# Six-axis collaborative robot arm with wrist camera

**Who needs it, and why**
- Factories that load machines, pack boxes and move parts at benches where people also work, with no room for a fence.
- Parts seldom lie in the same place twice, so the arm must see its work.

**Performance**
- Payload 12 kg, reach 1300 mm
- Repeatability 0.1 mm
- Travel each way: at least 240° at the base and at the tool, 150° at every other joint
- Speed: at least 100°/s in the two joints next to the stand, 160°/s in the others
- Mass at most 40 kg, so that two people can lift it

**Safety**
- ISO 10218-1 and ISO/TS 15066; on contact it stops before it presses a person with more than 150 N
- Holds its load when power fails; each joint can then be freed by hand
- Nothing outside that can snag
- An emergency stop must not make a gripper drop its part

**Surroundings**
- IP54, 0 to 50 °C, indoor work in shifts

**What it must fit**
- Stand: top 250 mm square, four M10 bolts on a 188 mm circle, two 6 mm pins
- Tools: ISO 9409-1-50-4-M6
- Grippers: 24 V at 1.5 A, four inputs, four outputs and one analogue input, on M8 plugs with 8 and 5 poles
- Our control cabinet: 48 V DC, about 300 W on average, outputs that can be switched separately, one M23 hybrid plug
- Camera looks along the tool's axis and brings its own light; teaching buttons and a status light sit at the wrist

**Volume**
- 1,000 arms a year

**Making**
- We machine, assemble and test in house. Regular suppliers cover castings, forgings, extrusions, sheet metal, plastics, rubber, composites, heat treatment, coatings, electronics and catalogue drive parts.

## Design

## What 12 kg at full stretch asks

The load alone puts 12 × 9.81 × 1.3 = 153 N m on the shoulder. I estimate 126 N m for the arm itself, so holding still at full stretch takes about 279 N m.

A gripper moves the load further out. With its centre 100 mm beyond the tool face and the wrist pointing outward, the elbow carries 12 × 9.81 × 0.796 = 94 N m from the load, and about 135 with forearm and wrist. The first wrist joint carries about 33 N m, and the shoulder about 300.

Repeatability is an angle: 0.1 mm at 1300 mm is 16 arcseconds at the shoulder.

## Links that fold past each other

With both arm tubes in one plane, the elbow cannot fold far enough. At 150° the tubes stand 30° apart, and with end radii of 62 and 48.5 mm they would overlap as far as 110.5 / (2 sin 15°) = 213 mm from the elbow. So the links lie side by side: 180 mm out at the shoulder, 135.7 back at the elbow, 106 out at the wrist. Reach is 636.1 + 557.9 + 106 = 1300 mm, from the shoulder axis to the tool axis.

The elbow stops at 163°, because the wrist steps back toward the upper arm. Software sets all limits; there are no hard stops.

## Gears without backlash

A planetary gearbox with 3 arcminutes of backlash would let the tool wander 1.1 mm. Strain wave reducers avoid that, and they leave a hole through the middle for wires. Each comes with a crossed roller bearing, which carries the joint's tilting moment.

| | Base, shoulder | Elbow | Wrist, three |
|---|---|---|---|
| Reducer | size 32, 120:1 | size 25, 100:1 | size 17, 100:1 |
| Motor | 3 N m, 750 W | 1.75 N m, 550 W | 0.5 N m, 150 W |
| Lasting / peak, N m | 281 / 459 | 140 / 204 | 35 / 54 |
| Speed | 120°/s | 180°/s | 180°/s |

At the shoulder the true ratio is 121, so the motor gives 3 × 121 × 0.8 = 290 N m. Turning 281 N m at 120°/s takes 281 × 2.094 / 0.8 = 736 W. The elbow needs its full 550 W.

Fewer sizes would be simpler. But three elbow-size joints in the wrist would add 1.2 kg each in reducer and motor alone, which is 43 N m more at a shoulder with 2 N m to spare. So there are three sizes of one design.

Two absolute magnetic encoders per joint face opposite sides of the drive board. One reads the rotor, the other the output through the cable tube.

## Holding without power

A friction brake on the shoulder motor, with two linings of 36 to 46 mm, would need 300 N m / 121 / (0.35 × 2 × 20.5 mm) = 173 N of spring, and a coil that pulls it off. Instead, a spring lifts a hardened pin into a four-tooth ratchet (three teeth in the wrist), and a 3 N solenoid presses it down.

A rigid ratchet would pass its shock into the gear. This one is clamped between two friction linings and slips at 0.35 × 2 × 306 N × 20.5 mm = 4.4 N m, or 530 N m at the joint. Elbow and wrist slip at 220 and 69 N m. All lie above the loads to be held.

The price is a small drop. From standstill the shoulder can turn 90° / 121 = 0.74° before a tooth meets the pin, which is up to 17 mm at full reach; elbow and wrist can add about 15 mm. A hand beneath would be crushed, so on a stop or power failure each motor must first lift its joint, the pin still held down, until a tooth has just passed it. If the arm touches someone above, the motor must let it down slowly onto the pin instead. The store of energy for that has yet to be sized.

## Cast links and leaning screws

The housings have a hollow neck that meets a hollow barrel. Milling them from solid wastes most of the block, and pressure die casting does not suit sand cores. At 1,000 to 3,000 a year of each size, gravity die casting round a sand core fits. Base, elbow bend and both arm tubes are made the same way, in A356, heat treated to T6.

The upper arm is 121 mm across its waist with a 4 mm wall, the forearm 87.6 with 3, the column of the base 152 with 7. Under the 530 N m at which the shoulder brake slips, the upper arm sees 13 MPa, so stiffness matters more. The 12 kg load bends the two tubes by about 0.30 and 0.16 mm at the tool, and the column by 0.06. Carbon tubes would save part of the upper arm's roughly 2 kg, but would need bonded metal sockets at every end.

Links meet on a spigot with one dowel. Bolted flanges would stand out and snag. Here the cap screws lean 20° toward the shoulder of the spigot, under a rubber band. At the large joints sixteen M5 screws at 8 kN press the rim on with 16 × 8 × sin 20° = 44 kN. With friction of 0.2 at a radius of 70.5 mm that carries about 615 N m, more than the brake lets through. Each head bears on its seat with about 240 MPa, which is why the castings need the T6 temper.

Flanges, motor carriers and end shields are turned from 6061. Caps are moulded in PC-ABS.

## Wires through the middle

Cables outside would snag, and slip rings for up to 24 A would lengthen every joint. All wires that cross a joint therefore run through a tube in its axis, 22 mm in bore up to the elbow and 12 mm in the wrist, and take the turn by twisting there and in a loop behind it. The tool joint is worst: 270° over 318 mm is about 850° per metre, close to what I expect the camera's coax to bear.

Three 48 V rails leave the cabinet. A stop cuts those for motors and brakes, but must wait until the joints are lifted; the third keeps controllers and gripper alive.

## The tool end

The tool flange follows ISO 9409-1. Behind it sit the tool board, the status ring and the two M8 sockets. A camera in line with the tool axis would be blinded by the gripper, so it hangs in a pod 84 mm to the side, looking parallel to that axis, with lamps round its lens. Three buttons sit on the pod and one on the end body. The pod's front stands 66 mm beyond the tool face, and its near side is 51 mm from the axis, so short, wide grippers must be turned away from it. A filler of moulded foam closes the gap between pod and end body. It hides the status ring over about 104° on the pod's side.

## Building and opening it

Each joint is built up from its motor carrier: rotor, reducer, housing, output flange, then end shield, brake, board and output encoder. Harnesses are tied into the arm tubes on the bench. The links are joined from the base outward, with the wires threaded at each step, and the finished wrist goes on last. Trims and caps close the arm after testing.

Every drive board lies under a cap held by three or four screws. To change one, two cable bridges and the output encoder must come off, and with them a cable guard that is glued to the tube.

## Check against the brief

- **Reach:** met, 1300 mm.
- **Payload:** to be tested. At 1300 mm the shoulder holds 279 N m against 281, which leaves no room for error in the estimated arm mass. The elbow, at 135 of 140, and the first wrist joint, at 33 of 35, are nearly as close, so the masses must first be summed part by part. With the load's centre 100 mm beyond an outstretched tool, 300 N m exceeds the lasting rating: missed there. Either the shoulder gets a stronger reducer and motor, or the buyer agrees that such loads be lighter or brief; we have yet to ask.
- **Repeatability:** to be tested.
- **Travel:** met, ±270° at base and tool (240° asked), ±163° at the elbow, ±180° elsewhere (150° asked). The controller must keep the links apart, and the upper arm off the stand. On a base 71 mm high the upper arm would meet the corners of the 250 mm top from about 132° off upright, short of the 150° asked. The base is therefore 261 mm high, which at 150° leaves about 28 mm at the corner, room for a finger.
- **Speed:** met, 120 and 180°/s against 100 and 160; the elbow motor has no reserve.
- **Mass:** met, about 34.5 kg calculated, 40 allowed.
- **Stand:** met, with four 11 mm holes and two 6 mm pin holes on the 188 mm circle. The foot is 216 mm across, and the base socket reaches 115 mm from the centre.
- **Tool face, gripper plugs and signals, cabinet plug:** met: four M6 on a 50 mm circle; M8 sockets of 8 and 5 poles with four inputs, four outputs and one analogue input; an M23 hybrid socket.
- **Gripper supply, 24 V at 1.5 A:** made by the tool board; to be tested at 50 °C.
- **Average power:** to be tested.
- **Contact below 150 N:** to be tested. There are no torque sensors; motor current must reveal contact through the reducer's friction. With the elbow folded, 135.7 − 62 − 48.5 = 25 mm separate the tubes there, which is what a finger needs; a bend 6 mm shorter would leave only about 19. With the first wrist joint straight, the stop at 163° keeps that room between the wrist and the upper arm too, where 166° would leave under 10 mm. With that joint turned 35° toward the upper arm, the wrist's cap touches it at 163° and could crush a finger. The controller must therefore keep 25 mm between wrist and upper arm in every pose; with the wrist so turned it must stop the elbow at 160°, which leaves 557.9 × (sin 20° − sin 17°) = 28 mm. Within the wrist that room is missing, and a finger could be crushed in three places. The cap of the second joint sweeps past the forearm at 106 − 48 − 44 = 14 mm, and that of the third past the barrel of the first at 106 − 48 − 47 = 11 mm. The wrist's necks must therefore grow by about 14 mm, and reach and joint loads be summed again. The camera pod passes the barrel of the second joint at 53 − 49.5 = 3.5 mm, so it must sit at least 22 mm further toward the tool, which puts its front 88 mm beyond the tool face.
- **Holding without power:** missed. From standstill the joints hold, but only after the drop named above, which can crush a hand. The lift that prevents it needs a store of energy and a control, and both have to be worked out. Catching a joint at full speed is to be tested.
- **Freeing by hand:** met by a button on each brake. Unscrewing the cap first would be slow in an emergency, so a hole above the button is closed by a rubber plug. A fingernail lifts the plug, and a pen or hex key reaches the button, 10 to 36 mm down. A freed joint sinks under its load, so someone must hold the arm.
- **Snagging:** met as far as the tool face. Between pod and end body a gap of 7 mm, wider toward both sides, would catch a sleeve or a tool lead; the filler closes it. Beyond the tool face the pod still stands free beside the gripper, so tool leads must be tied to the gripper there. No cable runs outside apart from the supply and the user's tool leads.
- **Gripper in a stop:** met by the third rail.
- **Camera, light, buttons, status:** met.
- **IP54 and 0 to 50 °C:** to be tested. Lip seals, O-rings, trims, plugs and gaskets close the joints; the tool board's heat is the doubtful point.
- **Work in shifts:** to be tested; the wires that twist in the tool joint are the doubtful point. The reducers' life must be worked out from the buyer's work cycle, since the lasting torques lie above the rated ones on which catalogue life is based.
- **ISO 10218-1 and ISO/TS 15066:** to be assessed on the finished arm with its cabinet.

## Open points

- The model below still lacks the lift onto the pins, the longer wrist necks and the camera pod's move toward the tool. Its release waits for all three, and for the buyer's answer on loads held further out.

design.py (build123d, millimetres) builds the pieces and their assembly, and ends with product, the parts list, where each made piece names the folder of its shop programs. Its other words: bodies: what moves as one, the first standing still; joins: how the copies of a body hold; order: each copy with the way it comes from, and how far; show: about six seconds of the product at work; stands: false if it is held, hung or bolted down; mounted: what a wall, door or bench holds; yearly: how many are made in a year; spec: the ratings, loads, sizes and flows of such a product; tools: tool points with their payload; harnesses: wires and cables with their ends, holds and runs, cut to length; tolerances: datums, sizes and fits that matter, by piece. Part 1 of 4:

FILE: design.py
import functools
import math
from collections import defaultdict
from dataclasses import dataclass, replace

from build123d import *


# ---------------------------------------------------------------- axes
SHOULDER_HEIGHT = 355.2
UPPER_ARM = 636.1
FOREARM = 557.9
ELBOW_OFFSET = 135.7
TOOL_OFFSET = 113.2
POSE = (-40, -25, 80, 35, 90, 0)  # J1 to J6, from the upright, stretched arm
TRAVEL = (270, 180, 163, 180, 180, 270)  # each way; the controller limits it, and keeps the links from meeting

# ---------------------------------------------------------------- shop sizes
LEAD_IN = 0.5
SLIP = 0.02  # off the radius of a spigot
DOWEL_PLAY = 0.1  # in the loose hole of a dowel that only clocks
SCREW_TILT, SCREW_ROWS, SCREW_WEB = 20, (45, 135, 225, 315), 3.5  # a coupling's screws lean so far, in four rows, with this much between their heads
TUBE_PRESS, CAM_PRESS, PILLAR_PRESS, JOURNAL_PRESS = 0.025, 0.02, 0.0135, 0.005  # on the radius of a pressed seat; the journals are k5
SEAT_PRESS = 0.012  # off the radius of a bore that centres the wave generator
HEAD_R = {3: 2.75, 4: 3.5, 5: 4.25}  # ISO 4762
O_RING_GROOVES = {1: (1.5, 0.75), 1.5: (2, 1.15)}  # by cord: width and depth in a face
CLEARANCE = {3: 3.4, 4: 4.5, 5: 5.5, 10: 11}
PITCH = {3: 0.5, 4: 0.7, 5: 0.8, 6: 1}


@dataclass(frozen=True)
class Spindle:
    """What sits on the motor shaft; shoulder and elbow share one set. Radii"""
    name: str
    bearing: int
    seat_r: float
    bearing_r: float
    seal_r: float
    bore_r: float
    tube_r: float
    tube_bearing: int
    tube_bearing_r: float
    tube_seal_r: float
    snap_ring: tuple  # radius of its groove, thickness, width
    shaft_ring: tuple  # the same of the snap ring on the shaft
    lining: tuple  # inside and outside radius
    disc_r: float
    teeth: int
    brake_r: float
    brake_angle: float
    magnet_r: float
    reader_r: float  # midway between an encoder ring's two tracks
    support_h: float
    pillar_angles: tuple  # the first three centre the drive board
    notch: tuple  # width and depth of the way for the plugs from the neck
    spring: tuple  # outside, inside, thickness, free height, newtons as fitted


HEAVY = Spindle("Arm", bearing=6806, seat_r=15, bearing_r=21, seal_r=20, bore_r=13, tube_r=12.5, tube_bearing=6705, tube_bearing_r=16, tube_seal_r=17.5,
                snap_ring=(21.6, 1.5, 2.3), shaft_ring=(14.6, 1.5, 2.3), lining=(18, 23), disc_r=23.5, teeth=4, brake_r=31.5, brake_angle=90, magnet_r=22, reader_r=18.5, support_h=24,
                pillar_angles=(25, 160, 300, 240), notch=(20, 13), spring=(46.5, 30.5, 0.6, 1.5, 153))
LIGHT = Spindle("Wrist", bearing=6804, seat_r=10, bearing_r=16, seal_r=15, bore_r=8, tube_r=7.5, tube_bearing=6702, tube_bearing_r=10.5, tube_seal_r=12,
                snap_ring=(16.5, 1.2, 2), shaft_ring=(9.6, 1.2, 1.75), lining=(10.5, 13.5), disc_r=16.5, teeth=3, brake_r=24, brake_angle=218, magnet_r=16, reader_r=13.5, support_h=15,
                pillar_angles=(22, 160, 268), notch=(15, 10), spring=(31.7, 20.4, 0.4, 1.1, 81))

# Common to all joints
BEARING_W, TUBE_BEARING_W = 7, 4
SEAL_W = 4
SLEEVE_T, SLEEVE_H = 1, 5
WAVE_H = 1
SPRING_CONE = 0.3  # as fitted, on the level part of the springs' curve
CAM_GAP, CAM_HUB = 1.5, 8
CARRIER_WALL, SKIRT_T, SKIRT_H = 3, 1, 6
SHIELD_T = 5
SHIELD_SPIGOT = 5
GEAR_PILOT, GEAR_SCREWS, SPLINE_SCREWS = 2, 12, 16
TUBE_WALL, TUBE_FLAT, TUBE_COLLAR, TUBE_STUB, GUARD_SKIRT = 1.5, 0.5, 2, 2.5, 2
COLLAR_GAP, COLLAR_T, LINING_T, THRUST_T, SHAFT_FLAT = 1, 1.5, 1, 1, 1
NUT_T, NUT_W, NUT_PITCH, NUT_PIN, CUP_STEP = 2.5, 5.5, 0.5, 2.5, 0.35
RATCHET_T, TOOTH_W, TOOTH_GAP = 2, (9, 4), 0.75  # a tooth's width at root and tip, and the room round it
PIN_R, STEM_R, PIN_HOLLOW = 4, 1.5, (2.75, 4)
PIN_STROKE = RATCHET_T + 2 * TOOTH_GAP
PIN_Z = COLLAR_GAP + COLLAR_T + LINING_T - TOOTH_GAP  # the top of its head above the end shield, released
PIN_SPRING = {"wire": 0.35, "outer": 5, "active_coils": 6, "free_length": 14, "fitted_length": 4.5}  # 2.4 N released, 1.5 N engaged
GUIDE, GUIDE_SPIGOT, GUIDE_SCREWS = (13, 26, 10.5), (5.5, 4), ((3, -9.5), (3, 9.5))
SOLENOID_R, SOLENOID_H, SOLENOID_FOOT, SOLENOID_NOSE, CORE_R = 6.5, 22, 1, (3, 1), 3
LEAD_ANGLE, LEAD_NOTCH, NOTCH_R = 90, (15, 10), 4.5  # where the motor leads rise to the board
DUCT_D, BUSH_L, BUSH_WALL = 10, 5, 0.8
MAGNET_W, MAGNET_T, BOARD_GAP = 4, 2, 2
READER_H, READ_GAP, TRACKS_W = 0.9, 0.5, 7
GAP_LEVEL = 0.03  # plus or minus, on each face that sets the read gaps and the wave washer's squeeze
TRACKS_T = BOARD_GAP - READER_H - READ_GAP
HUB_H, CUP_H, CUP_PILOT = 7, 8, 3
SHIELD_ANGLES = (60, 180, 300)
BOARD_T, WASHER_T = 1.6, 0.5
PILLAR_R, PILLAR_H, PILLAR_PILOT_R, PILLAR_PILOTS, PILLAR_THREAD = 3.5, 22, 2.5, (4.5, 1.3), 7
BOARD_SLOT, POST_NOTCH, BRIDGE_HOLE_R = (5.5, 5.05), (9.5, 8.8), 3.8
BRIDGE_POST_H = 26
SUPPORT_REACH, SUPPORT_SPAN, SUPPORT_W, SUPPORT_WALL, SUPPORT_FOOT, SUPPORT_BAR = 7, 7, 7, 2, 4.4, 2.4
SUPPORT_ANGLE = 268
TRIM_LIP, TRIM_LIP_T, TRIM_SQUEEZE = 2.5, 1.2, 1.5
FOAM_T, FOAM_GAP = 1.5, 1
RUNNING_GAP, LIP_W, LIP_H, LIP_GRIP = 0.5, 3, 3, 0.3
BAND_T, BAND_GRIP, RIDGE_H, RIDGE_W = 1.5, 0.9, 0.5, 1
RING_GRIP = 0.3
CAP_WALL, CAP_DRAFT = 2.2, 1
RELEASE_D = 12  # the plugged hole in a cap, above the brake's hand button


@dataclass(frozen=True)
class Module:
    """One size of joint. z runs along its axis from the output to the cap; the neck points along +x at z = 0."""
    name: str
    barrel_r: float
    neck_r: float
    neck_x: float
    top_z: float
    ring_h: float
    pale_h: float  # of ring_h, so much is the pale ring beside the band
    band_h: float
    seam: tuple  # height on the axis and slope of the housing's edge
    rim: tuple  # the same of the cap's edge
    cap_edge: float
    dish: tuple  # the sunk face of the cap: radius, width of its bevel, depth
    post_r: float
    post_angles: tuple
    wall: float
    spigot_r: float
    spigot_bore_r: float
    plate_r: float
    plate_t: float
    screw: float
    screws: int
    screw_lengths: tuple  # coupling, output flange, reducer
    gear: int
    ratio: int
    gear_r: float
    gear_h: float
    gear_circle_r: float
    spline_r: float
    spline_h: float
    spline_circle_r: float
    flex_r: float
    o_rings: tuple  # bores: under the circular spline, on the flexspline's brim
    cord: float
    carrier_r: float
    carrier_t: float
    ledge_t: float
    stator_r: float
    gap_r: float
    stack_h: float
    winding_h: float
    springs: int
    spindle: Spindle

    socket_h = property(lambda j: j.ring_h + j.band_h)
    spigot_h = property(lambda j: j.socket_h - 0.7 * j.screw)
    dowel_r = property(lambda j: (j.spigot_r + j.neck_r - BAND_T) / 2)
    cartridge_r = property(lambda j: j.gear_r + SKIRT_T)
    mouth_z = property(lambda j: -j.neck_r - 1)
    out_z = property(lambda j: j.mouth_z - 0.5 - j.socket_h)
    plate_z = property(lambda j: j.out_z + j.socket_h)
    spline_z = property(lambda j: j.plate_z + j.plate_t - GEAR_PILOT)
    brim_z = property(lambda j: j.spline_z + j.gear_h)
    ledge_z = property(lambda j: j.brim_z + j.carrier_t)
    front_bearing_z = property(lambda j: j.ledge_z - 3 - BEARING_W)
    seal_z = property(lambda j: j.front_bearing_z - 2 - SEAL_W)
    stack_z = property(lambda j: j.ledge_z + 1 + j.winding_h)
    shield_z = property(lambda j: j.stack_z + j.stack_h + j.winding_h + 1 + SHIELD_SPIGOT)
    rear_bearing_z = property(lambda j: j.shield_z - SHIELD_SPIGOT + LEAD_IN)
    deck_z = property(lambda j: j.shield_z + SHIELD_T)
    lining_z = property(lambda j: j.deck_z + COLLAR_GAP + COLLAR_T)
    thrust_z = property(lambda j: j.lining_z + 2 * LINING_T + RATCHET_T)
    nut_z = property(lambda j: j.thrust_z + THRUST_T + j.springs * j.spindle.spring[2] + SPRING_CONE)
    board_z = property(lambda j: j.deck_z + PILLAR_H)
    cup_z = property(lambda j: j.board_z - BOARD_GAP - CUP_H)
    hub_z = property(lambda j: j.board_z + BOARD_T + BOARD_GAP)
    land_r = property(lambda j: j.plate_r + RUNNING_GAP)
    land_z = property(lambda j: j.plate_z + j.plate_t + RUNNING_GAP)
    board_r = property(lambda j: j.post_r + 4)
    pillar_circle_r = property(lambda j: j.post_r - 1.5)
    cap_post_h = property(lambda j: 5 * round((j.top_z - 9.5 - j.deck_z) / 5))
    cap_seat_z = property(lambda j: j.deck_z + j.cap_post_h)
    shield_circle_r = property(lambda j: (j.stator_r + j.carrier_r) / 2)


LARGE = Module("Shoulder", barrel_r=81, neck_r=76, neck_x=86, top_z=117, ring_h=5, pale_h=1.5, band_h=11.5, seam=(77, 16), rim=(86, 13), cap_edge=6, dish=(65, 4.5, 3),
               post_r=70, post_angles=(45, 135, 225, 315), wall=4.5, spigot_r=65, spigot_bore_r=56.5, plate_r=73, plate_t=10, screw=5, screws=16,
               screw_lengths=(12, 30, 45), gear=32, ratio=120, gear_r=71, gear_h=44, gear_circle_r=66, spline_r=55, spline_h=14, spline_circle_r=50,
               flex_r=41, o_rings=(85, 115), cord=1.5, carrier_r=57, carrier_t=6, ledge_t=11, stator_r=50, gap_r=31, stack_h=30, winding_h=8, springs=2, spindle=HEAVY)
MEDIUM = Module("Elbow", barrel_r=65, neck_r=62, neck_x=78, top_z=97, ring_h=4, pale_h=1.2, band_h=9.5, seam=(61, 16), rim=(69, 13), cap_edge=5, dish=(49.5, 3, 2),
                post_r=54, post_angles=(45, 135, 225, 315), wall=4, spigot_r=52.5, spigot_bore_r=45.5, plate_r=59.5, plate_t=8, screw=4, screws=16,
                screw_lengths=(10, 25, 40), gear=25, ratio=100, gear_r=55, gear_h=37, gear_circle_r=51, spline_r=42.5, spline_h=10, spline_circle_r=38.5,
                flex_r=32, o_rings=(66, 90), cord=1.5, carrier_r=45, carrier_t=5, ledge_t=9, stator_r=38, gap_r=26.5, stack_h=25, winding_h=6, springs=1, spindle=HEAVY)
SMALL = Module("Wrist", barrel_r=49.5, neck_r=44, neck_x=50, top_z=82, ring_h=3, pale_h=1, band_h=7.5, seam=(36, 22), rim=(44, 18), cap_edge=4, dish=(34.5, 1.6, 1),
               post_r=39, post_angles=(60, 180, 300), wall=3, spigot_r=36.5, spigot_bore_r=31, plate_r=41.5, plate_t=6, screw=3, screws=12,
               screw_lengths=(8, 16, 35), gear=17, ratio=100, gear_r=40, gear_h=32.5, gear_circle_r=37, spline_r=30, spline_h=7.5, spline_circle_r=27,
               flex_r=22, o_rings=(46, 65), cord=1, carrier_r=32, carrier_t=4, ledge_t=7, stator_r=25, gap_r=17, stack_h=16, winding_h=4, springs=1, spindle=LIGHT)
MODULES = (LARGE, LARGE, MEDIUM, SMALL, SMALL, SMALL)

# ---------------------------------------------------------------- base
BASE_H = SHOULDER_HEIGHT + LARGE.out_z
FOOT_R, FOOT_H, FOOT_CONE_H = 108, 12, 71  # above its cone the base is a plain column, beside which a key reaches the bolts
BOLT_CIRCLE_R, BOLT_RECESS_R = 94, 13
BOSS_X, BOSS_W, BOSS_H = 106, 56, 58
BASE_WALL, BASE_CEILING = 7, 11
BASE_CLOCK = 225  # how its coupling is turned
HATCH_R, GASKET_R, COVER_R, COVER_T, COVER_CIRCLE_R = 68, 72, 81, 2, 76
INLET_Z, INLET_THREAD, INLET_SUNK = 32, 25, 8

# ---------------------------------------------------------------- arms; a waist is (radius, distance from the joint before)
UPPER_ARM_WAIST = (60.5, 300)
UPPER_ARM_WALL = 4
ELBOW_END = replace(MEDIUM, name="Forearm", neck_r=48.5, spigot_r=39, spigot_bore_r=32, screws=12)  # the coupling of bend and forearm
ELBOW_RISE = ELBOW_OFFSET + MEDIUM.out_z
ELBOW_THROAT = ELBOW_RISE - ELBOW_END.neck_r
ELBOW_X = MEDIUM.neck_r + ELBOW_THROAT
ELBOW_RADII = (62, 61.5, 60, 57, 53.5, 50, 48.5)
ELBOW_WALLS = (15.5, 6.5, 4.5, 4.5, 4.5, 6.5, 15.5)
SOCKET_RAMP = 16  # from a socket's ring to the wall of its tube
FOREARM_WAIST = (43.8, 430)
FOREARM_WALL = 3
TIE_BAR_R, TIE_BAR_DEPTH = 3, 44  # a bar is cast across each end of a tube, where fingers reach it to tie the harness on
UPPER_ARM_BARS = ((30, LARGE.neck_x + TIE_BAR_DEPTH), (30, UPPER_ARM - MEDIUM.neck_x - TIE_BAR_DEPTH))  # off the axis, along it
FOREARM_BARS = ((-18, ELBOW_X + TIE_BAR_DEPTH), (-18, FOREARM - SMALL.neck_x - TIE_BAR_DEPTH))

# ---------------------------------------------------------------- end module and camera, z from the J5 axis
TOOL_BOSS_R, TOOL_BOSS_H, TOOL_RECESS_R, TOOL_CIRCLE_R = 31.5, 6, 15.75, 25  # ISO 9409-1-50-4-M6
TOOL_PLATE_T = 5
END_Z = -TOOL_OFFSET + TOOL_BOSS_H + TOOL_PLATE_T
STATUS_H, STATUS_T = 8, 2.5
END_CIRCLE_R, TOOL_RECESS_H = 38, 6
END_BORE_R, TOOL_SPIGOT, TOOL_POST_Z = 35, 2, END_Z + 0.5
LAMP_WINDOW, LAMP_ANGLES = (12, 7), range(45, 360, 45)
PORT_Z, PORT_R, SOCKET_ANGLES, BUTTON_ANGLE = -74, 43, (-105, -150), 75
TOOL_BOARD_R, TOOL_POST_R, TOOL_POST_H, TOOL_POST_ANGLES = 34, 27.5, 5, (22.5, 157.5, 292.5)
TOOL_BOARD_Z = TOOL_POST_Z + TOOL_POST_H
POD_X, POD_SIZE, POD_CORNER = 84, (66, 74), 26
POD_TOP_Z, SHELF_Z, ROOT_Z = -53, -95, -92
POD_PLATE_T, POD_RIM, POD_PLAY = 3, 1.2, 0.25
POD_SEAM_Z = SHELF_Z - POD_PLATE_T / 2
HOOD_SEAL_T = 5
POD_SHOULDER, POD_EDGE, POD_DRAFT, POD_WALL = 15, 3, 1.5, 2.2
POD_BUTTONS = ((-1, 23), (-1, 10.2), (1, 23))  # side, height above the seam
STRIP_W, STRIP_DEPTH = 15, 0.6
BEZEL_H, BEZEL_STEP = 5, 0.5
WAIST_X, WAIST_R, WAIST_DEPTH = 46.3, 6, 3  # the hollow flanks of the neck between end body and pod
BRACKET_X, BRACKET_W, BRACKET_TOP_Z, SHELF_T = (40, 58, 109), 36, -63, 5
BRACKET_SCREWS, BRACKET_DOWELS = ((11, -69), (-11, -83)), ((-11, -69), (11, -83))  # y, z
POD_DUCT_Z = -76
HOOD_BOSSES, HOOD_POST_H = ((102.5, 5.5), (102.5, -5.5)), 25
POD_POSTS, POD_POST_H = [(POD_X + x, y) for x in (-19, 19) for y in (-14, 14)], (65, 12)
CAMERA, LENS_R, LENS_H, CAMERA_HOLES = (26, 26, 48), 8, 30, ((-9, -9), (9, 9))
SHELF_DUCT_X, CAMERA_SOCKET_Z = 65, -36
LIGHT_BOARD_R = 27.5
LIGHT_BOARD_Z = SHELF_Z - POD_PLATE_T - POD_POST_H[0] - BOARD_T
DIFFUSER_SIZE, DIFFUSER_CORNER, DIFFUSER_T, APERTURE_R = (54, 62), 20, 3, 7
DIFFUSER_Z = LIGHT_BOARD_Z - POD_POST_H[1]
POD_FACE_Z = DIFFUSER_Z - DIFFUSER_T
FILLER_X, FILLER_W = (27, 66), 73  # between end body and pod


# ================================================================ helpers
def tan(degrees):
    return math.tan(math.radians(degrees))


def polar(r, degrees, z=0):
    return (r * math.cos(math.radians(degrees)), r * math.sin(math.radians(degrees)), z)


def spaced(count, first=0):
    return [first + k * 360 / count for k in range(count)]


def chamfered(corners):
    """An outline of (r, z) corners; a third number chamfers that corner."""
    points = []
    for before, here, after in zip(corners[-1:] + corners[:-1], corners, corners[1:] + corners[:1]):
        if len(here) == 2:
            points.append(here)
            continue
        for other in (before, after):
            share = here[2] / math.dist(here[:2], other[:2])
            points.append((here[0] + (other[0] - here[0]) * share, here[1] + (other[1] - here[1]) * share))
    return points


def half_section(corners):
    with BuildSketch(Plane.XZ) as section:
        with BuildLine():
            Polyline(*chamfered(list(corners)), close=True)
        make_face()
    return section.sketch


def turned(corners):
    with BuildPart() as body:
        revolve(half_section(corners), Axis.Z)
    return body.part


def ring(inner_r, outer_r, z0, z1):
    return turned([(inner_r, z0), (outer_r, z0), (outer_r, z1), (inner_r, z1)])


def radial(r, degrees, z):
    """A place on a round wall, its z pointing outward."""
    return Rot(0, 0, degrees) * Pos(r, 0, z) * Rot(0, 90, 0)


def under(x, y, z):
    """A place on a face that looks down."""
    return Pos(x, y, z) * Rot(180, 0, 0)


@dataclass
class Drilling:
    """A hole that enters at place and runs along its -z. kind: drill, tap or ream."""
    place: Location
    d: float
    depth: float
    kind: str = "drill"
    blind: bool = False
    sink: float = 0  # diameter of a countersink
    spot: float = 0  # diameter of a spot face
    spot_h: float = 0  # its depth, where it is a counterbore
    fine: float = 0  # pitch of a fine thread

    pitch = property(lambda hole: hole.fine or PITCH[hole.d])


def drilled(holes):
    """What the holes take out of a piece."""
    cutters = []
    for hole in holes:
        r, mouth_r = hole.d / 2, max(hole.d, hole.sink) / 2
        outline = [(0, 1), (r, 1)]
        if hole.sink:
            outline = [(0, 1), (mouth_r + 1, 1), (r, r - mouth_r)]
        if hole.spot:
            top = hole.spot_h or hole.spot / 4
            outline = [(0, top), (hole.spot / 2, top), (hole.spot / 2, 0), (r, 0)]
        outline.append((r, -hole.depth))
        if hole.blind and hole.kind == "tap":
            outline += [(r - hole.pitch / 2, -hole.depth), (r - hole.pitch / 2, -hole.depth - 2 * hole.pitch)]
        cutters.append(hole.place * turned([*outline, (0, outline[-1][1] - 0.6 * outline[-1][0] * hole.blind)]))
    return cutters


def slanted(edge, lift=0):
    """The plane of a housing's or a cap's edge, which rises toward the neck."""
    height, slope = edge
    return Plane(Pos(0, 0, height + lift) * Rot(0, -slope, 0))


def neck_face(j):
    return Pos(j.neck_x, 0, 0) * Rot(0, 90, 180)


# ================================================================ outer shapes
def barrel_radius(j, z):
    return j.barrel_r - (z * tan(CAP_DRAFT) if z > 0 else (j.barrel_r - j.neck_r) * (z / j.mouth_z) ** 2)


def neck_blend(j):
    """The neck, flaring into the barrel: widely on the flanks, tightly in the two corners."""
    rails = []
    for around in spaced(36, 5):
        side, up, _ = polar(1, around)
        start = Vector(j.neck_x, j.neck_r * side, j.neck_r * up)
        corner = Vector(math.sqrt(barrel_radius(j, start.Z) ** 2 - start.Y ** 2), start.Y, start.Z)
        along, across, _ = polar(1, math.degrees(math.atan2(j.neck_r, corner.X)) + 2 + 1.6 * up + 18 * abs(side) ** 2.5)
        end = Vector(along, across * side, across * up)
        for _ in range(6):
            end *= (barrel_radius(j, end.Z) - 0.5) / math.hypot(end.X, end.Y)
        rails.append([start * (1 - t) ** 2 + corner * 2 * t * (1 - t) + end * t * t for t in (0, 0.25, 0.5, 0.75, 1)])
    hoops = [Wire(Edge.make_spline(list(hoop), periodic=True, parameters=list(range(len(rails) + 1)))) for hoop in zip(*rails)]
    root = Wire(Edge.make_spline([Vector(-5, rail[0].Y / 2, rail[0].Z / 2) for rail in rails], periodic=True, parameters=list(range(len(rails) + 1))))
    return Solid(Shell([Face(hoops[0]), *Shell.make_loft(hoops).faces(), *Shell.make_loft([hoops[-1], root], ruled=True).faces(), Face(root)])).fix()


@functools.cache
def housing_skin(j):
    heights = [j.mouth_z + (j.top_z - j.mouth_z) * k / 8 for k in range(9)]
    with BuildPart() as skin:
        with BuildSketch(Plane.XZ.rotated((0, 0, 180))):
            with BuildLine():
                flank = Spline(*[(barrel_radius(j, z), z) for z in heights])
                Polyline(flank @ 1, (0, j.top_z), (0, j.mouth_z), flank @ 0)
            make_face()
        revolve(axis=Axis.Z)
        add(neck_blend(j))
        split(bisect_by=slanted(j.seam), keep=Keep.BOTTOM)
    return skin.part


def cap_body(j, inset):
    """The cap's outside (inset 0) or its room: a drafted drum with a sunk face and a notch for each screw."""
    top, (dish_r, bevel, sunk) = j.top_z - inset, j.dish
    face_r = dish_r + 0.3 * inset
    with BuildPart() as body:
        with BuildSketch(Plane.XZ) as section:
            with BuildLine():
                Polyline((0, -inset), (barrel_radius(j, 0) - inset, -inset), (barrel_radius(j, top) - inset, top), (face_r, top), (face_r - bevel, top - sunk), (0, top - sunk), close=True)
            make_face()
            fillet(section.vertices().group_by(Axis.Y)[-1].sort_by(Axis.X)[-1], j.cap_edge - inset)
        revolve(axis=Axis.Z)
        for angle in j.post_angles:
            floor = j.cap_seat_z + CAP_WALL - inset
            for rise in (0, 15):
                with BuildSketch(Plane.XY.offset(floor + rise).rotated((0, 0, angle))):
                    with Locations((j.post_r + 10, 0)):
                        SlotCenterToCenter(20, 2 * (3.4 + inset + rise * tan(2)))
            loft(ruled=True, mode=Mode.SUBTRACT)
    return body.part


def arm_skin(waist, start, end):
    """A tube whose flank is two arcs that meet at the waist; each place is (radius, z)."""
    with BuildPart() as skin:
        with BuildSketch(Plane.XZ):
            with BuildLine():
                TangentArc(waist, start, tangent=(0, -1))
                TangentArc(waist, end, tangent=(0, 1))
                Polyline(end, (0, end[1]), (0, start[1]), start)
            make_face()
        revolve(axis=Axis.Z)
    return skin.part


@functools.cache
def elbow_body(hollow=False):
    """A quarter bend from the output of J3 (above) to the forearm (along +x), through circles fanned round its throat."""
    with BuildPart() as bend:
        for k, (r, wall) in enumerate(zip(ELBOW_RADII, ELBOW_WALLS)):
            c, s, _ = polar(1, 90 * k / (len(ELBOW_RADII) - 1))
            reach = r + ELBOW_THROAT
            with BuildSketch(Plane((ELBOW_X - reach * c, 0, ELBOW_RISE - reach * s), x_dir=(c, 0, s), z_dir=(s, 0, -c))):
                Circle(r - wall * hollow)
        loft()
    return bend.part


def base_skin(stock=0):
    with BuildPart() as skin:
        revolve(half_section([(0, -stock), (FOOT_R, -stock), (FOOT_R - 0.5, FOOT_H), (FOOT_R - 3, FOOT_H + 1), (LARGE.neck_r, FOOT_CONE_H), (LARGE.neck_r, BASE_H), (0, BASE_H)]), Axis.Z)
        with BuildPart() as boss:
            with BuildSketch(Plane.XY.offset(-stock)):
                with Locations((-BOSS_X / 2, 0)):
                    RectangleRounded(BOSS_X + 2 * stock * tan(2), BOSS_W + 2 * stock * tan(2), 8 + stock * tan(2))
            extrude(amount=BOSS_H + stock, taper=2)
            fillet(boss.edges().group_by(Axis.Z)[-1], 4)
        for angle in spaced(4, 45):
            for rise in (0, FOOT_CONE_H):
                with BuildSketch(Plane.XY.offset(FOOT_H + 2 + rise).rotated((0, 0, angle))):
                    with Locations((BOLT_CIRCLE_R + 15, 0)):
                        SlotCenterToCenter(30, 2 * (BOLT_RECESS_R + rise * tan(3)))
            loft(ruled=True, mode=Mode.SUBTRACT)
    return skin.part


def pod_outline(inset):
    with BuildSketch() as outline:
        RectangleRounded(POD_SIZE[0] - 2 * inset, POD_SIZE[1] - 2 * inset, POD_CORNER - inset)
    return outline.sketch


def pod_body(end_z, edge, inset=0):
    """The camera pod from the seal in its seam to one end."""
    with BuildPart() as body:
        way = math.copysign(1, end_z - POD_SEAM_Z)
        seam = Plane((POD_X, 0, POD_SEAM_Z), x_dir=(1, 0, 0), z_dir=(0, 0, way))
        with BuildSketch(seam):
            add(pod_outline(inset))
        extrude(amount=abs(end_z - POD_SEAM_Z) - inset)
        draft(body.faces().filter_by(Plane.XY, reverse=True), seam, POD_DRAFT)
        fillet(body.edges().group_by(Axis.Z)[-1 if way > 0 else 0], edge - inset)
        split(bisect_by=seam.offset(FOAM_GAP / 2))
    return body.part


# ================================================================ where the joints stand
def chain():
    """For each joint the place of its housing and the place of its output side."""
    q1, q2, q3, q4, q5, q6 = POSE
    coupled = lambda j: neck_face(j) * Pos(0, 0, -j.out_z)
    out1 = Pos(0, 0, SHOULDER_HEIGHT) * Rot(0, 0, BASE_CLOCK)
    case1 = out1 * Rot(0, 0, q1 + 270 - BASE_CLOCK)
    out2 = case1 * coupled(LARGE)
    case2 = out2 * Rot(0, 0, -q2)
    case3 = case2 * Pos(UPPER_ARM, 0, 0) * Rot(0, 0, 180)
    out3 = case3 * Rot(0, 0, 180 - q3)
    case4 = out3 * Pos(FOREARM, 0, -ELBOW_OFFSET) * Rot(0, 180, 0)
    out4 = case4 * Rot(0, 0, q4)
    case5 = out4 * coupled(SMALL).inverse()
    out5 = case5 * Rot(0, 0, -q5)
    case6 = out5 * coupled(SMALL).inverse()
    out6 = case6 * Rot(0, 0, 180 - q6)
    return (case1, case2, case3, case4, case5, case6), (out1, out2, out3, out4, out5, out6)


CASES, OUTPUTS = chain()
BASE_TOP = Pos(0, 0, BASE_H) * Rot(0, 0, BASE_CLOCK)
ELBOW_ENDS = ((MEDIUM, Pos(0, 0, ELBOW_RISE)), (ELBOW_END, Pos(ELBOW_X, 0, 0) * Rot(0, 90, 180)))
UPPER_ARM_ENDS = ((LARGE, Pos(0, 0, LARGE.neck_x)), (MEDIUM, under(0, 0, UPPER_ARM - MEDIUM.neck_x)))
FOREARM_ENDS = ((ELBOW_END, Pos(0, 0, ELBOW_X)), (SMALL, under(0, 0, FOREARM - SMALL.neck_x) * Rot(0, 0, 180)))
INLET = radial(BOSS_X - INLET_SUNK, 180, INLET_Z)


# ================================================================ the coupling between links
# A spigot stands on z = 0 in a socket, and a dowel in its shoulder clocks it. The cap screws under the rubber band lean toward the shoulder.
# Their heads lie flat in counterbores and their shanks are free, so they only pull: the socket's rim onto the shoulder, its wall onto the spigot.
# At shoulder, elbow and wrist, tightened to 8, 5 and 2.7 kN, they press the rim on with 44, 27 and 11 kN. With a friction of 0.2 the rim alone
# carries 615, 310 and 89 N m, which is more than the brakes let through, and the spigot as much again.
def coupling_screws(j):
    """The seats of the heads, which lie wholly under the band. The screws of a row are parallel."""
    head_r, count = HEAD_R[j.screw], j.screws // len(SCREW_ROWS)
    sunk = 0.4 * head_r
    top_r, top_z = j.neck_r - BAND_T - sunk, j.ring_h + (head_r + 0.5) / polar(1, SCREW_TILT)[0] - sunk * tan(SCREW_TILT)
    row = [(k - (count - 1) / 2) * (2 * head_r + SCREW_WEB) for k in range(count)]
    return [radial(math.sqrt(top_r ** 2 - y ** 2), angle, top_z) * Rot(0, -SCREW_TILT, 0) * Pos(0, y, -j.screw) for angle in SCREW_ROWS for y in row]


def screw_reach(seat, r):
    """From the seat of a head along its screw, as far as the radius r."""
    y, seat_r = seat.inverse().position.Y, math.hypot(seat.position.X, seat.position.Y)
    return (math.sqrt(seat_r ** 2 - y ** 2) - math.sqrt(r ** 2 - y ** 2)) / polar(1, SCREW_TILT)[0]


def coupling_dowel(j):
    """On the shoulder, between two rows of screws."""
    return Pos(0, j.dowel_r)


def spigot(j):
    return turned([(0, 0), (j.spigot_r - SLIP, 0), (j.spigot_r - SLIP, j.spigot_h, LEAD_IN), (0, j.spigot_h)])


def spigot_holes(j, face):
    spans = [(seat, screw_reach(seat, j.spigot_r + 0.3), screw_reach(seat, j.spigot_bore_r - 1.5)) for seat in coupling_screws(j)]
    screws = [Drilling(face * seat * Pos(0, 0, -start), j.screw, end - start, "tap") for seat, start, end in spans]
    return [*screws, Drilling(face * coupling_dowel(j), j.screw, 1.5 * j.screw, "ream", blind=True)]


def socket_holes(j, face):
    screws = [Drilling(face * seat, CLEARANCE[j.screw], screw_reach(seat, j.spigot_r - 1.5), spot=2 * HEAD_R[j.screw] + 0.5, spot_h=2 * j.screw) for seat in coupling_screws(j)]
    return [*screws, Drilling(face * coupling_dowel(j) * Rot(180, 0, 0), j.screw + DOWEL_PLAY, 1.5 * j.screw + 1, "ream", blind=True)]


def make_band(j):
    """Drawn as moulded, with its bore under size. It is stretched over a rim and grips a groove, where it covers the screws."""
    bore_r = j.neck_r - BAND_T - BAND_GRIP
    ridge_r, ridge_z = bore_r + RIDGE_H, j.band_h - RIDGE_W
    return turned([(bore_r, 0), (j.neck_r, 0), (j.neck_r, j.band_h), (ridge_r, j.band_h), (ridge_r, ridge_z), (bore_r, ridge_z)])


def make_joint_ring(j):
    """The pale ring between the bright rim and the band of each moving joint; drawn as cut."""
    return ring(j.neck_r - BAND_T - RING_GRIP, j.neck_r, 0, j.pale_h)


# ================================================================ base
BASE_BAR = Rot(0, 0, 112) * Pos(LARGE.spigot_bore_r, 0, BASE_H - 32) * Rot(90, 0, 0)  # a tie bar cast into the column, where fingers reach it from above


def base_room(stock=0):
    j = LARGE
    with BuildPart() as room:
        revolve(half_section([(0, -30), (HATCH_R - stock, -30), (HATCH_R - stock, FOOT_H), (FOOT_R - BASE_WALL - 4, FOOT_H, 3), (j.neck_r - BASE_WALL, FOOT_CONE_H), (j.neck_r - BASE_WALL, BASE_H - BASE_CEILING, 3),
                              (j.spigot_bore_r, BASE_H - BASE_CEILING), (j.spigot_bore_r, BASE_H + 45), (0, BASE_H + 45)]), Axis.Z)
        with PolarLocations(BOLT_CIRCLE_R, 4, 45):
            Cone(BOLT_RECESS_R + 6, BOLT_RECESS_R + 9, FOOT_CONE_H, align=(Align.CENTER, Align.CENTER, Align.MIN), mode=Mode.SUBTRACT)
        with BuildSketch(Plane(INLET).offset(-8)):
            RectangleRounded(36, 38, 8)
        extrude(amount=-35)
        add(INLET * ring(0, 17, -8, 0), mode=Mode.SUBTRACT)
        add(BASE_BAR * ring(0, TIE_BAR_R, -45, 45), mode=Mode.SUBTRACT)
    return room.part


def base_holes():
    return [*spigot_holes(LARGE, BASE_TOP),
            *[Drilling(Pos(polar(BOLT_CIRCLE_R, angle, FOOT_H + 1)), CLEARANCE[10], FOOT_H + 1, spot=20) for angle in spaced(4, 45)],
            *[Drilling(under(*polar(BOLT_CIRCLE_R, angle)), 6, 7, "ream", blind=True) for angle in (90, 270)],
            *[Drilling(under(*polar(COVER_CIRCLE_R, angle, 2 * COVER_T)), 3, FOOT_H - 2 * COVER_T, "tap") for angle in spaced(4)],
            Drilling(INLET, INLET_THREAD, 8, "tap", spot=32, fine=1.5)]


def make_base():
    with BuildPart() as base:
        add(base_skin())
        add(BASE_TOP * spigot(LARGE))
        add(base_room(), mode=Mode.SUBTRACT)
        Cylinder(COVER_R + 0.5, 4 * COVER_T, mode=Mode.SUBTRACT)
        Cylinder(GASKET_R, 4 * COVER_T + 2 * FOAM_GAP, mode=Mode.SUBTRACT)
        add(drilled(base_holes()), mode=Mode.SUBTRACT)
    return base.part


def make_base_gasket():
    return ring(HATCH_R + 0.2, GASKET_R - 0.3, 0, FOAM_T)


def make_base_cover():
    with BuildPart() as cover:
        with BuildSketch():
            Circle(COVER_R)
            with PolarLocations(COVER_CIRCLE_R, 4):
                Circle(CLEARANCE[3] / 2, mode=Mode.SUBTRACT)
        extrude(amount=COVER_T)
    return cover.part


# ================================================================ housings, caps and trims
def housing_bore(j, stock=0):
    """From the mouth inward: seat of the output seal, seat of the motor carrier, ledge."""
    land_r, land_z = j.land_r, j.land_z
    ledge = [(j.cartridge_r - stock, j.ledge_z - stock), (j.carrier_r + 0.5 - stock, j.ledge_z - stock), (j.carrier_r + 0.5 - stock, j.ledge_z + j.ledge_t)]
    if stock:
        return [(j.cartridge_r - stock, j.mouth_z), *ledge]
    return [(land_r + LEAD_IN, j.mouth_z), (land_r, j.mouth_z + 1), (land_r, land_z), (j.cartridge_r + LEAD_IN, land_z), (j.cartridge_r, land_z + LEAD_IN), *ledge]


def housing_room(j, stock=0):
    bore, floor, reach = housing_bore(j, stock), j.ledge_z + j.ledge_t, 25
    inside = lambda z: barrel_radius(j, z) - j.wall
    throat_r, shroud_r = j.neck_r - j.wall - 3, j.cartridge_r + j.wall - 0.5
    with BuildPart() as room:
        add(neck_face(j) * turned([(0, -j.neck_x), (throat_r, -j.neck_x), (throat_r, -9), (j.spigot_bore_r, -3), (j.spigot_bore_r, j.spigot_h + reach), (0, j.spigot_h + reach)]))
        revolve(half_section([(0, j.out_z), (shroud_r, j.out_z), (shroud_r, floor), (0, floor)]), Axis.Z, mode=Mode.SUBTRACT)
        if shroud_r < j.land_r:  # a collar keeps a wall between the throat and the output seal's seat
            collar_r, collar_z = j.land_r + j.wall, j.land_z + j.wall
            revolve(half_section([(0, j.out_z), (collar_r, j.out_z), (collar_r, collar_z, 2), (0, collar_z)]), Axis.Z, mode=Mode.SUBTRACT)
        revolve(half_section([(0, j.mouth_z - reach), (bore[0][0], j.mouth_z - reach), *bore, (inside(0), floor, 2), (inside(j.top_z + 5), j.top_z + 5), (0, j.top_z + 5)]), Axis.Z)
    return room.part


GEAR_ANGLES, SPLINE_ANGLES = [spaced(count, 180 / count) for count in (GEAR_SCREWS, SPLINE_SCREWS)]


def housing_holes(j):
    return [*spigot_holes(j, neck_face(j)), *[Drilling(under(*polar(j.gear_circle_r, angle, j.ledge_z)), j.screw, j.ledge_t, "tap") for angle in GEAR_ANGLES]]


def make_housing(j):
    with BuildPart() as housing:
        add(housing_skin(j))
        add(neck_face(j) * spigot(j))
        add(housing_room(j), mode=Mode.SUBTRACT)
        add(drilled(housing_holes(j)), mode=Mode.SUBTRACT)
    return housing.part


def cap_holes(j):
    return [Drilling(Pos(polar(j.post_r, angle, j.cap_seat_z + CAP_WALL)), CLEARANCE[3], CAP_WALL) for angle in j.post_angles]


def release_place(j):
    """On the sunk face of the cap, above the brake's hand button."""
    return Rot(0, 0, j.spindle.brake_angle) * Pos(j.spindle.brake_r, 0, j.top_z - j.dish[2])


def make_release_plug():
    """It is pressed into the cap and lifted out with a fingernail; drawn as moulded."""
    r = RELEASE_D / 2
    return turned([(0, -CAP_WALL - 1.5), (r + 0.2, -CAP_WALL - 1.5, 0.5), (r + 0.2, 0), (r + 2, 0), (r + 2, 1, 0.3), (0, 1)])


def make_cap(j):
    with BuildPart() as cap:
        add(cap_body(j, 0))
        add(cap_body(j, CAP_WALL), mode=Mode.SUBTRACT)
        split(bisect_by=slanted(j.rim), keep=Keep.TOP)
        add(drilled([*cap_holes(j), Drilling(release_place(j), RELEASE_D, CAP_WALL + 1)]), mode=Mode.SUBTRACT)
    return cap.part


def trim_layer(j, inset, low, high):
    """A solid slice of the barrel between two slanted planes."""
    with BuildPart() as layer:
        Cone(barrel_radius(j, 0) - inset, barrel_radius(j, j.top_z) - inset, j.top_z, align=(Align.CENTER, Align.CENTER, Align.MIN))
        split(bisect_by=low, keep=Keep.TOP)
        split(bisect_by=high, keep=Keep.BOTTOM)
    return layer.part


def make_trim(j):
    """The soft ring that closes the seam; one lip stands in the housing, the other in the cap, which squeezes it."""
    with BuildPart() as trim:
        add(trim_layer(j, 0, slanted(j.seam), slanted(j.rim)))
        add(trim_layer(j, j.wall + 0.3, slanted(j.seam, -TRIM_LIP), slanted(j.seam)))
        add(trim_layer(j, 0.4, slanted(j.rim), slanted(j.rim, TRIM_SQUEEZE)))
        add(trim_layer(j, CAP_WALL + 0.1, slanted(j.rim), slanted(j.rim, TRIM_SQUEEZE + TRIM_LIP)))
        add(trim_layer(j, j.wall + 0.3 + TRIM_LIP_T, slanted(j.seam, -5), slanted(j.rim, 5)), mode=Mode.SUBTRACT)
    return trim.part


# ================================================================ upper arm, elbow bend, forearm
def arm_blank(waist, ends):
    """The solid tube: a short drum at each end and the waist between them."""
    with BuildPart() as blank:
        add(arm_skin(waist, *[(j.neck_r, (face * Pos(0, 0, j.socket_h)).position.Z) for j, face in ends]))
        add([face * ring(0, j.neck_r, 0, j.socket_h) for j, face in ends])
    return blank.part


def arm_room(waist, ends, wall, bars, stock=0):
    drums, ramps = [[(face * Pos(0, 0, j.socket_h + behind)).position.Z for j, face in ends] for behind in (0, SOCKET_RAMP)]
    stations = sorted([*ramps, waist[1], *[z + side * 2 * TIE_BAR_R for _, z in bars for side in (-1, 1)]])

    def inside(z):
        """One wall within the flank."""
        end = int(z > waist[1])
        return waist[0] - wall + (ends[end][0].neck_r - waist[0]) * ((z - waist[1]) / (drums[end] - waist[1])) ** 2, z

    with BuildPart() as room:
        with BuildSketch(Plane.XZ):
            with BuildLine():
                for low, high in zip(stations, stations[1:]):
                    if high - low > 4 * TIE_BAR_R:
                        ThreePointArc(inside(low), inside((low + high) / 2), inside(high))
                    else:
                        Line(inside(low), inside(high))
                Polyline(inside(ramps[1]), (0, ramps[1]), (0, ramps[0]), inside(ramps[0]))
            make_face()
        revolve(axis=Axis.Z)
        for (j, face), ramp in zip(ends, ramps):
            depth = j.socket_h + SOCKET_RAMP
            mouth = [(j.spigot_r - stock, -30)] if stock else [(j.spigot_r + LEAD_IN, -30), (j.spigot_r + LEAD_IN, 0), (j.spigot_r, LEAD_IN)]
            crest = j.socket_h - stock * SOCKET_RAMP / (inside(ramp)[0] - j.spigot_r)
            add(face * turned([(0, -30), *mouth, (j.spigot_r - stock, crest), (inside(ramp)[0], depth), (0, depth)]))
        with BuildSketch(Plane.XZ):
            with Locations(*bars):
                Circle(TIE_BAR_R)
        extrude(amount=LARGE.neck_r, both=True, mode=Mode.SUBTRACT)
    return room.part


def arm_holes(ends):
    return [hole for j, face in ends for hole in socket_holes(j, face)]


def arm_tube(waist, ends, wall, bars):
    with BuildPart() as tube:
        add(arm_blank(waist, ends))
        add(arm_room(waist, ends, wall, bars), mode=Mode.SUBTRACT)
        add([face * ring(j.neck_r - BAND_T, j.neck_r + 1, j.ring_h, j.socket_h) for j, face in ends], mode=Mode.SUBTRACT)
        add(drilled(arm_holes(ends)), mode=Mode.SUBTRACT)
    return tube.part


def make_upper_arm():
    return arm_tube(UPPER_ARM_WAIST, UPPER_ARM_ENDS, UPPER_ARM_WALL, UPPER_ARM_BARS)


def make_forearm():
    return arm_tube(FOREARM_WAIST, FOREARM_ENDS, FOREARM_WALL, FOREARM_BARS)


def elbow_room():
    with BuildPart() as room:
        add(elbow_body(hollow=True))
        add([face * ring(0, j.spigot_bore_r, 0, j.spigot_h + 25) for j, face in ELBOW_ENDS])
    return room.part


def elbow_holes():
    return [hole for j, face in ELBOW_ENDS for hole in spigot_holes(j, face)]


def make_elbow_bend():
    with BuildPart() as bend:
        add(elbow_body())
        add([face * spigot(j) for j, face in ELBOW_ENDS])
        add(elbow_room(), mode=Mode.SUBTRACT)
        add(drilled(elbow_holes()), mode=Mode.SUBTRACT)
    return bend.part


# ================================================================ made parts of a joint
def lathe_piece(outline, holes=()):
    with BuildPart() as piece:
        revolve(half_section(outline), Axis.Z)
        if holes:
            add(drilled(holes), mode=Mode.SUBTRACT)
    return piece.part


def flange_outline(j):
    top, seat_r, band_z, ridge_r = j.plate_z + j.plate_t, j.spindle.tube_r + 0.5, band_groove(j)[1], j.neck_r - BAND_T + RIDGE_H
    track_r, track_z = j.land_r - LIP_W, top - LIP_H
    return [(j.spigot_r, j.out_z, LEAD_IN), (j.neck_r, j.out_z, 0.3), (j.neck_r, band_z), (ridge_r, band_z), (ridge_r, j.plate_z), (j.plate_r, j.plate_z),
            (j.plate_r, track_z, 0.3), (track_r, track_z), (track_r, top, 1), (j.spline_r, top, LEAD_IN), (j.spline_r, j.spline_z),
            (seat_r, j.spline_z), (seat_r, j.plate_z, LEAD_IN), (j.spigot_r, j.plate_z)]


def output_seal_sections(j):
    """The whole section, and the hollow between heel and lip."""
    heel_r, lip_r = j.land_r + 0.1, j.land_r - LIP_W - LIP_GRIP
    return ([(lip_r, 0), (heel_r, 0), (heel_r, LIP_H, 0.3), (lip_r + 1.2, LIP_H)],
            [(lip_r + 0.95, 0), (heel_r - 1, 0), (heel_r - 1.1, LIP_H - 1), (lip_r + 1.75, LIP_H - 1)])


def make_output_seal(j):
    """Bonded into the housing's mouth. Its greased lip points outward and runs on the hard anodised flange; drawn as moulded."""
    whole, hollow = output_seal_sections(j)
    with BuildPart() as seal:
        revolve(half_section(whole), Axis.Z)
        revolve(half_section(hollow), Axis.Z, mode=Mode.SUBTRACT)
    return seal.part


def band_groove(j):
    return j.neck_r - BAND_T, j.out_z + j.ring_h - j.pale_h, j.plate_z - RIDGE_W


# The reducer's grease room is shut by an O-ring in the output flange and one in the motor carrier, both inside their circles of screws,
# by a lip seal on the rotor shaft and one on the cable tube's sleeve, and by the reducer's own seals.
def o_ring_groove(j, bore, face):
    """It lies below z = 0 of face."""
    r, (width, depth) = (bore + j.cord) / 2, O_RING_GROOVES[j.cord]
    return face * ring(r - width / 2, r + width / 2, -depth, 0)


def flange_holes(j):
    floor = j.spline_z - j.plate_z
    return [*socket_holes(j, Pos(0, 0, j.out_z)), *[Drilling(under(*polar(j.spline_circle_r, angle, j.plate_z)), CLEARANCE[j.screw], floor) for angle in SPLINE_ANGLES]]


def make_output_flange(j):
    """Its rim is the bright ring of the joint."""
    floor_r, low, high = band_groove(j)
    with BuildPart() as flange:
        revolve(half_section(flange_outline(j)), Axis.Z)
        add([ring(floor_r, j.neck_r + 1, low, high), o_ring_groove(j, j.o_rings[0], Pos(0, 0, j.spline_z))], mode=Mode.SUBTRACT)
        add(drilled(flange_holes(j)), mode=Mode.SUBTRACT)
    return flange.part


def flats(r, z, angles):
    """What is milled off a shaft's end, from z upward and from r outward."""
    return [Rot(0, 0, angle) * Pos(r, -10, z) * Solid.make_box(5, 20, 20) for angle in angles]


def tube_ends(j):
    return j.plate_z - TUBE_COLLAR - TUBE_STUB, j.hub_z + HUB_H + TUBE_STUB


def cable_tube_outline(j):
    r, (low, top), collar_z = j.spindle.tube_r, tube_ends(j), j.plate_z - TUBE_COLLAR
    seat_r = r + 0.5 + TUBE_PRESS
    return [(r - TUBE_WALL, low, 0.3), (r - SLIP, low, 0.3), (r - SLIP, collar_z), (r + 1.5, collar_z, 0.3), (r + 1.5, j.plate_z), (seat_r, j.plate_z),
            (seat_r, j.spline_z + SLEEVE_H - 0.5), (r - SLIP, j.spline_z + SLEEVE_H + 0.5), (r - SLIP, top, LEAD_IN), (r - TUBE_WALL, top, 0.3)]


def tube_flat(j):
    """The set screw of the encoder hub bears on it."""
    return j.spindle.tube_r - TUBE_FLAT, j.hub_z + MAGNET_T, (0,)


def make_cable_tube(j):
    with BuildPart() as tube:
        revolve(half_section(cable_tube_outline(j)), Axis.Z)
        add(flats(*tube_flat(j)), mode=Mode.SUBTRACT)
    return tube.part


def sleeve_radii(s):
    return s.tube_r + 0.5, s.tube_r + 0.5 + SLEEVE_T


def seal_sleeve_outline(s, stock=0):
    """The hard, plunge ground track of the tube seal. It is pressed onto the cable tube down to the output flange; its cone leads the lip on."""
    bore_r, track_r = sleeve_radii(s)
    return [(bore_r - stock, 0, 0.3 + stock), (track_r + stock, 0), (track_r + stock, SLEEVE_H - 1.5 - 3 * stock), (track_r - 0.5, SLEEVE_H), (bore_r - stock, SLEEVE_H)]


def make_seal_sleeve(s):
    return lathe_piece(seal_sleeve_outline(s))


def make_tube_guard(s):
    """A rounded nylon mouth for each end of the cable tube; z = 0 on that end."""
    with BuildPart() as guard:
        with BuildSketch(Plane.XZ):
            with BuildLine():
                nose = CenterArc((s.tube_r, 0.5), TUBE_WALL, 0, 180)
                Polyline(nose @ 1, (s.tube_r - TUBE_WALL, 0), (s.tube_r + 0.05, 0), (s.tube_r + 0.1, -GUARD_SKIRT), (s.tube_r + TUBE_WALL + 0.05, -GUARD_SKIRT), nose @ 0)
            make_face()
        revolve(axis=Axis.Z)
    return guard.part

def carrier_outline(j):
    """The stator is bonded in: a press fit would let go when the aluminium is hot. The front bearing is a light press, between a shoulder and a snap ring.
    Both its rings are pressed, so the rotor's bearings have C3 play."""
    s, stator_r, bearing_r, rim_r, skirt_z = j.spindle, j.stator_r + SLIP, j.spindle.bearing_r - SEAT_PRESS, j.cartridge_r - SLIP / 2, j.brim_z - SKIRT_H
    return [(s.seal_r, j.seal_z, LEAD_IN), (s.bearing_r + CARRIER_WALL, j.seal_z, LEAD_IN), (s.bearing_r + CARRIER_WALL, skirt_z), (rim_r, skirt_z), (rim_r, j.ledge_z, LEAD_IN),
            (j.carrier_r, j.ledge_z), (j.carrier_r, j.shield_z, LEAD_IN), (stator_r, j.shield_z, LEAD_IN), (stator_r, j.stack_z), (j.stator_r - 1, j.stack_z),
            (j.stator_r - 1, j.ledge_z), (bearing_r, j.ledge_z, LEAD_IN), (bearing_r, j.front_bearing_z), (s.bearing_r - 2, j.front_bearing_z),
            (s.bearing_r - 2, j.seal_z + SEAL_W), (s.seal_r, j.seal_z + SEAL_W)]


def carrier_recess(j):
    """It leaves a thin skirt, which grips the reducer's outer ring without play and so centres the wave generator on it, within 0.02 (0.04 with all sizes at their limits)."""
    boss_r, pilot_r, low = j.spindle.bearing_r + CARRIER_WALL, j.gear_r - SEAT_PRESS, j.brim_z - SKIRT_H
    return [(pilot_r + 0.4, low), (pilot_r, low + 0.8), (pilot_r, j.brim_z), (boss_r, j.brim_z), (boss_r, low)]


def snap_groove(j):
    """Radius of its floor, and its two flanks."""
    floor_r, thickness, _ = j.spindle.snap_ring
    return floor_r, j.front_bearing_z + BEARING_W - 0.1, j.front_bearing_z + BEARING_W + thickness + 0.05


def lead_port(j):
    """The round bottom of a slot that is open to the rim. The motor leads stand upright in it while the housing goes on, and are then laid over with their bush."""
    return radial(j.carrier_r, LEAD_ANGLE, j.stack_z + j.stack_h + (j.winding_h + 1) / 2)


def carrier_holes(j):
    return [*[Drilling(Pos(polar(j.gear_circle_r, angle, j.ledge_z)), CLEARANCE[j.screw], j.carrier_t) for angle in GEAR_ANGLES],
            *[Drilling(Pos(polar(j.shield_circle_r, angle, j.shield_z)), 3, 6.5, "tap", blind=True) for angle in SHIELD_ANGLES],
            Drilling(lead_port(j), DUCT_D, j.carrier_r - j.stator_r + 1)]


def carrier_waist(j):
    """Radius of its floor, and its two flanks."""
    return j.stator_r + CARRIER_WALL, j.ledge_z + 1, lead_port(j).position.Z - DUCT_D / 2 - 1


def make_motor_carrier(j):
    floor_r, low, high = carrier_waist(j)
    with BuildPart() as carrier:
        revolve(half_section(carrier_outline(j)), Axis.Z)
        revolve(half_section(carrier_recess(j)), Axis.Z, mode=Mode.SUBTRACT)
        add([ring(floor_r, j.carrier_r + 1, low, high), ring(0, *snap_groove(j)), o_ring_groove(j, j.o_rings[1], under(0, 0, j.brim_z))], mode=Mode.SUBTRACT)
        add(drilled(carrier_holes(j)), mode=Mode.SUBTRACT)
        with Locations(lead_port(j)):
            Box(2 * DUCT_D, DUCT_D, DUCT_D, align=(Align.MAX, Align.CENTER, Align.MAX), mode=Mode.SUBTRACT)
    return carrier.part


def shield_outline(j):
    s, low, spring_z = j.spindle, j.shield_z - SHIELD_SPIGOT, j.rear_bearing_z + BEARING_W + WAVE_H
    return [(s.bearing_r, low, LEAD_IN), (j.stator_r + SLIP, low, LEAD_IN), (j.stator_r + SLIP, j.shield_z), (j.board_r, j.shield_z, LEAD_IN), (j.board_r, j.deck_z, LEAD_IN),
            (s.bearing_r - 2, j.deck_z), (s.bearing_r - 2, spring_z), (s.bearing_r, spring_z)]


def brake_place(j):
    return Rot(0, 0, j.spindle.brake_angle) * Pos(j.spindle.brake_r, 0, j.deck_z)


def shield_holes(j):
    inner = [*[brake_place(j) * Pos(x, y) for x, y in GUIDE_SCREWS], *[Pos(0, 0, j.deck_z) * place for place in bridge_places(j)]]
    return [*[Drilling(Pos(polar(j.shield_circle_r, angle, j.deck_z)), CLEARANCE[3], SHIELD_T) for angle in SHIELD_ANGLES],
            *[Drilling(Pos(polar(j.post_r, angle, j.deck_z)), 3, SHIELD_T, "tap") for angle in j.post_angles],
            *[Drilling(Pos(0, 0, j.deck_z) * place, 2 * PILLAR_PILOT_R, SHIELD_T, "ream") for place in pillar_places(j)],
            *[Drilling(place, 3, SHIELD_T + 1, "tap", blind=True) if j.spindle is HEAVY else Drilling(place, 3, SHIELD_T, "tap") for place in inner]]


def notch_sizes(j):
    """Angle, width and depth: toward the neck, and for the motor leads."""
    return (0, *j.spindle.notch), (LEAD_ANGLE, *LEAD_NOTCH)


def cable_notches(j):
    with BuildSketch() as notches:
        for angle, width, depth in notch_sizes(j):
            with Locations(Rot(0, 0, angle) * Pos(j.board_r, 0)):
                RectangleRounded(2 * depth, width, NOTCH_R)
    return notches.sketch


def make_end_shield(j):
    with BuildPart() as shield:
        revolve(half_section(shield_outline(j)), Axis.Z)
        extrude(cable_notches(j), amount=j.board_z, mode=Mode.SUBTRACT)
        with Locations(brake_place(j)):
            Hole(*GUIDE_SPIGOT)
        add(drilled(shield_holes(j)), mode=Mode.SUBTRACT)
    return shield.part


def shaft_journals(j):
    """The ground seats (radius, from, to): wave generator; seal and front bearing; rear bearing."""
    r, cam_z = j.spindle.seat_r, j.spline_z + j.spline_h + CAM_HUB
    return ((r - 0.5 + CAM_PRESS, j.spline_z + CAM_GAP + SEAL_W + 0.5, cam_z), (r + JOURNAL_PRESS, cam_z, j.front_bearing_z + BEARING_W), (r + JOURNAL_PRESS, j.rear_bearing_z, j.lining_z + 1))


def shaft_outline(j, stock=0):
    s, top, stack_top = j.spindle, j.cup_z + CUP_PILOT, j.stack_z + j.stack_h
    (cam_r, low, cam_z), (r, _, front), (_, rear, rear_end) = [(r + stock, z0, z1) for r, z0, z1 in shaft_journals(j)]
    return [(s.bore_r, low, 0.3), (cam_r, low, LEAD_IN + stock), (cam_r, cam_z), (r, cam_z, 0.15 + stock), (r, front), (s.seat_r + 2 - 2 * SLIP, front, LEAD_IN), (s.seat_r + 2 - 2 * SLIP, stack_top),
            (s.seat_r + 3, stack_top), (s.seat_r + 3, stack_top + 2), (s.seat_r + 1.5, stack_top + 3.5), (s.seat_r + 1.5, rear), (r, rear), (r, rear_end - 1), (s.seat_r - SLIP, rear_end),
            (s.seat_r - SLIP, j.cup_z - 0.2 - CUP_STEP), (s.seat_r - CUP_STEP - SLIP, j.cup_z - 0.2), (s.seat_r - CUP_STEP - SLIP, top, 0.3), (s.bore_r, top, 0.3)]


def shaft_thread(j):
    """Diameter, pitch, start and end of the clutch nut's thread."""
    return 2 * j.spindle.seat_r, NUT_PITCH, j.cup_z - 0.2, j.thrust_z


def shaft_flats(j):
    """They key the thrust plate."""
    return j.spindle.seat_r - SHAFT_FLAT, j.thrust_z - 0.8, (0, 180)


def shaft_groove(j):
    """For the snap ring under the front bearing: radius of its floor, and its two flanks."""
    floor_r, thickness, _ = j.spindle.shaft_ring
    return floor_r, j.front_bearing_z - thickness - 0.05, j.front_bearing_z + 0.1


def make_rotor_shaft(j):
    floor_r, low, high = shaft_groove(j)
    with BuildPart() as shaft:
        revolve(half_section(shaft_outline(j)), Axis.Z)
        add([ring(floor_r, j.spindle.seat_r + 1, low, high), *flats(*shaft_flats(j))], mode=Mode.SUBTRACT)
    return shaft.part
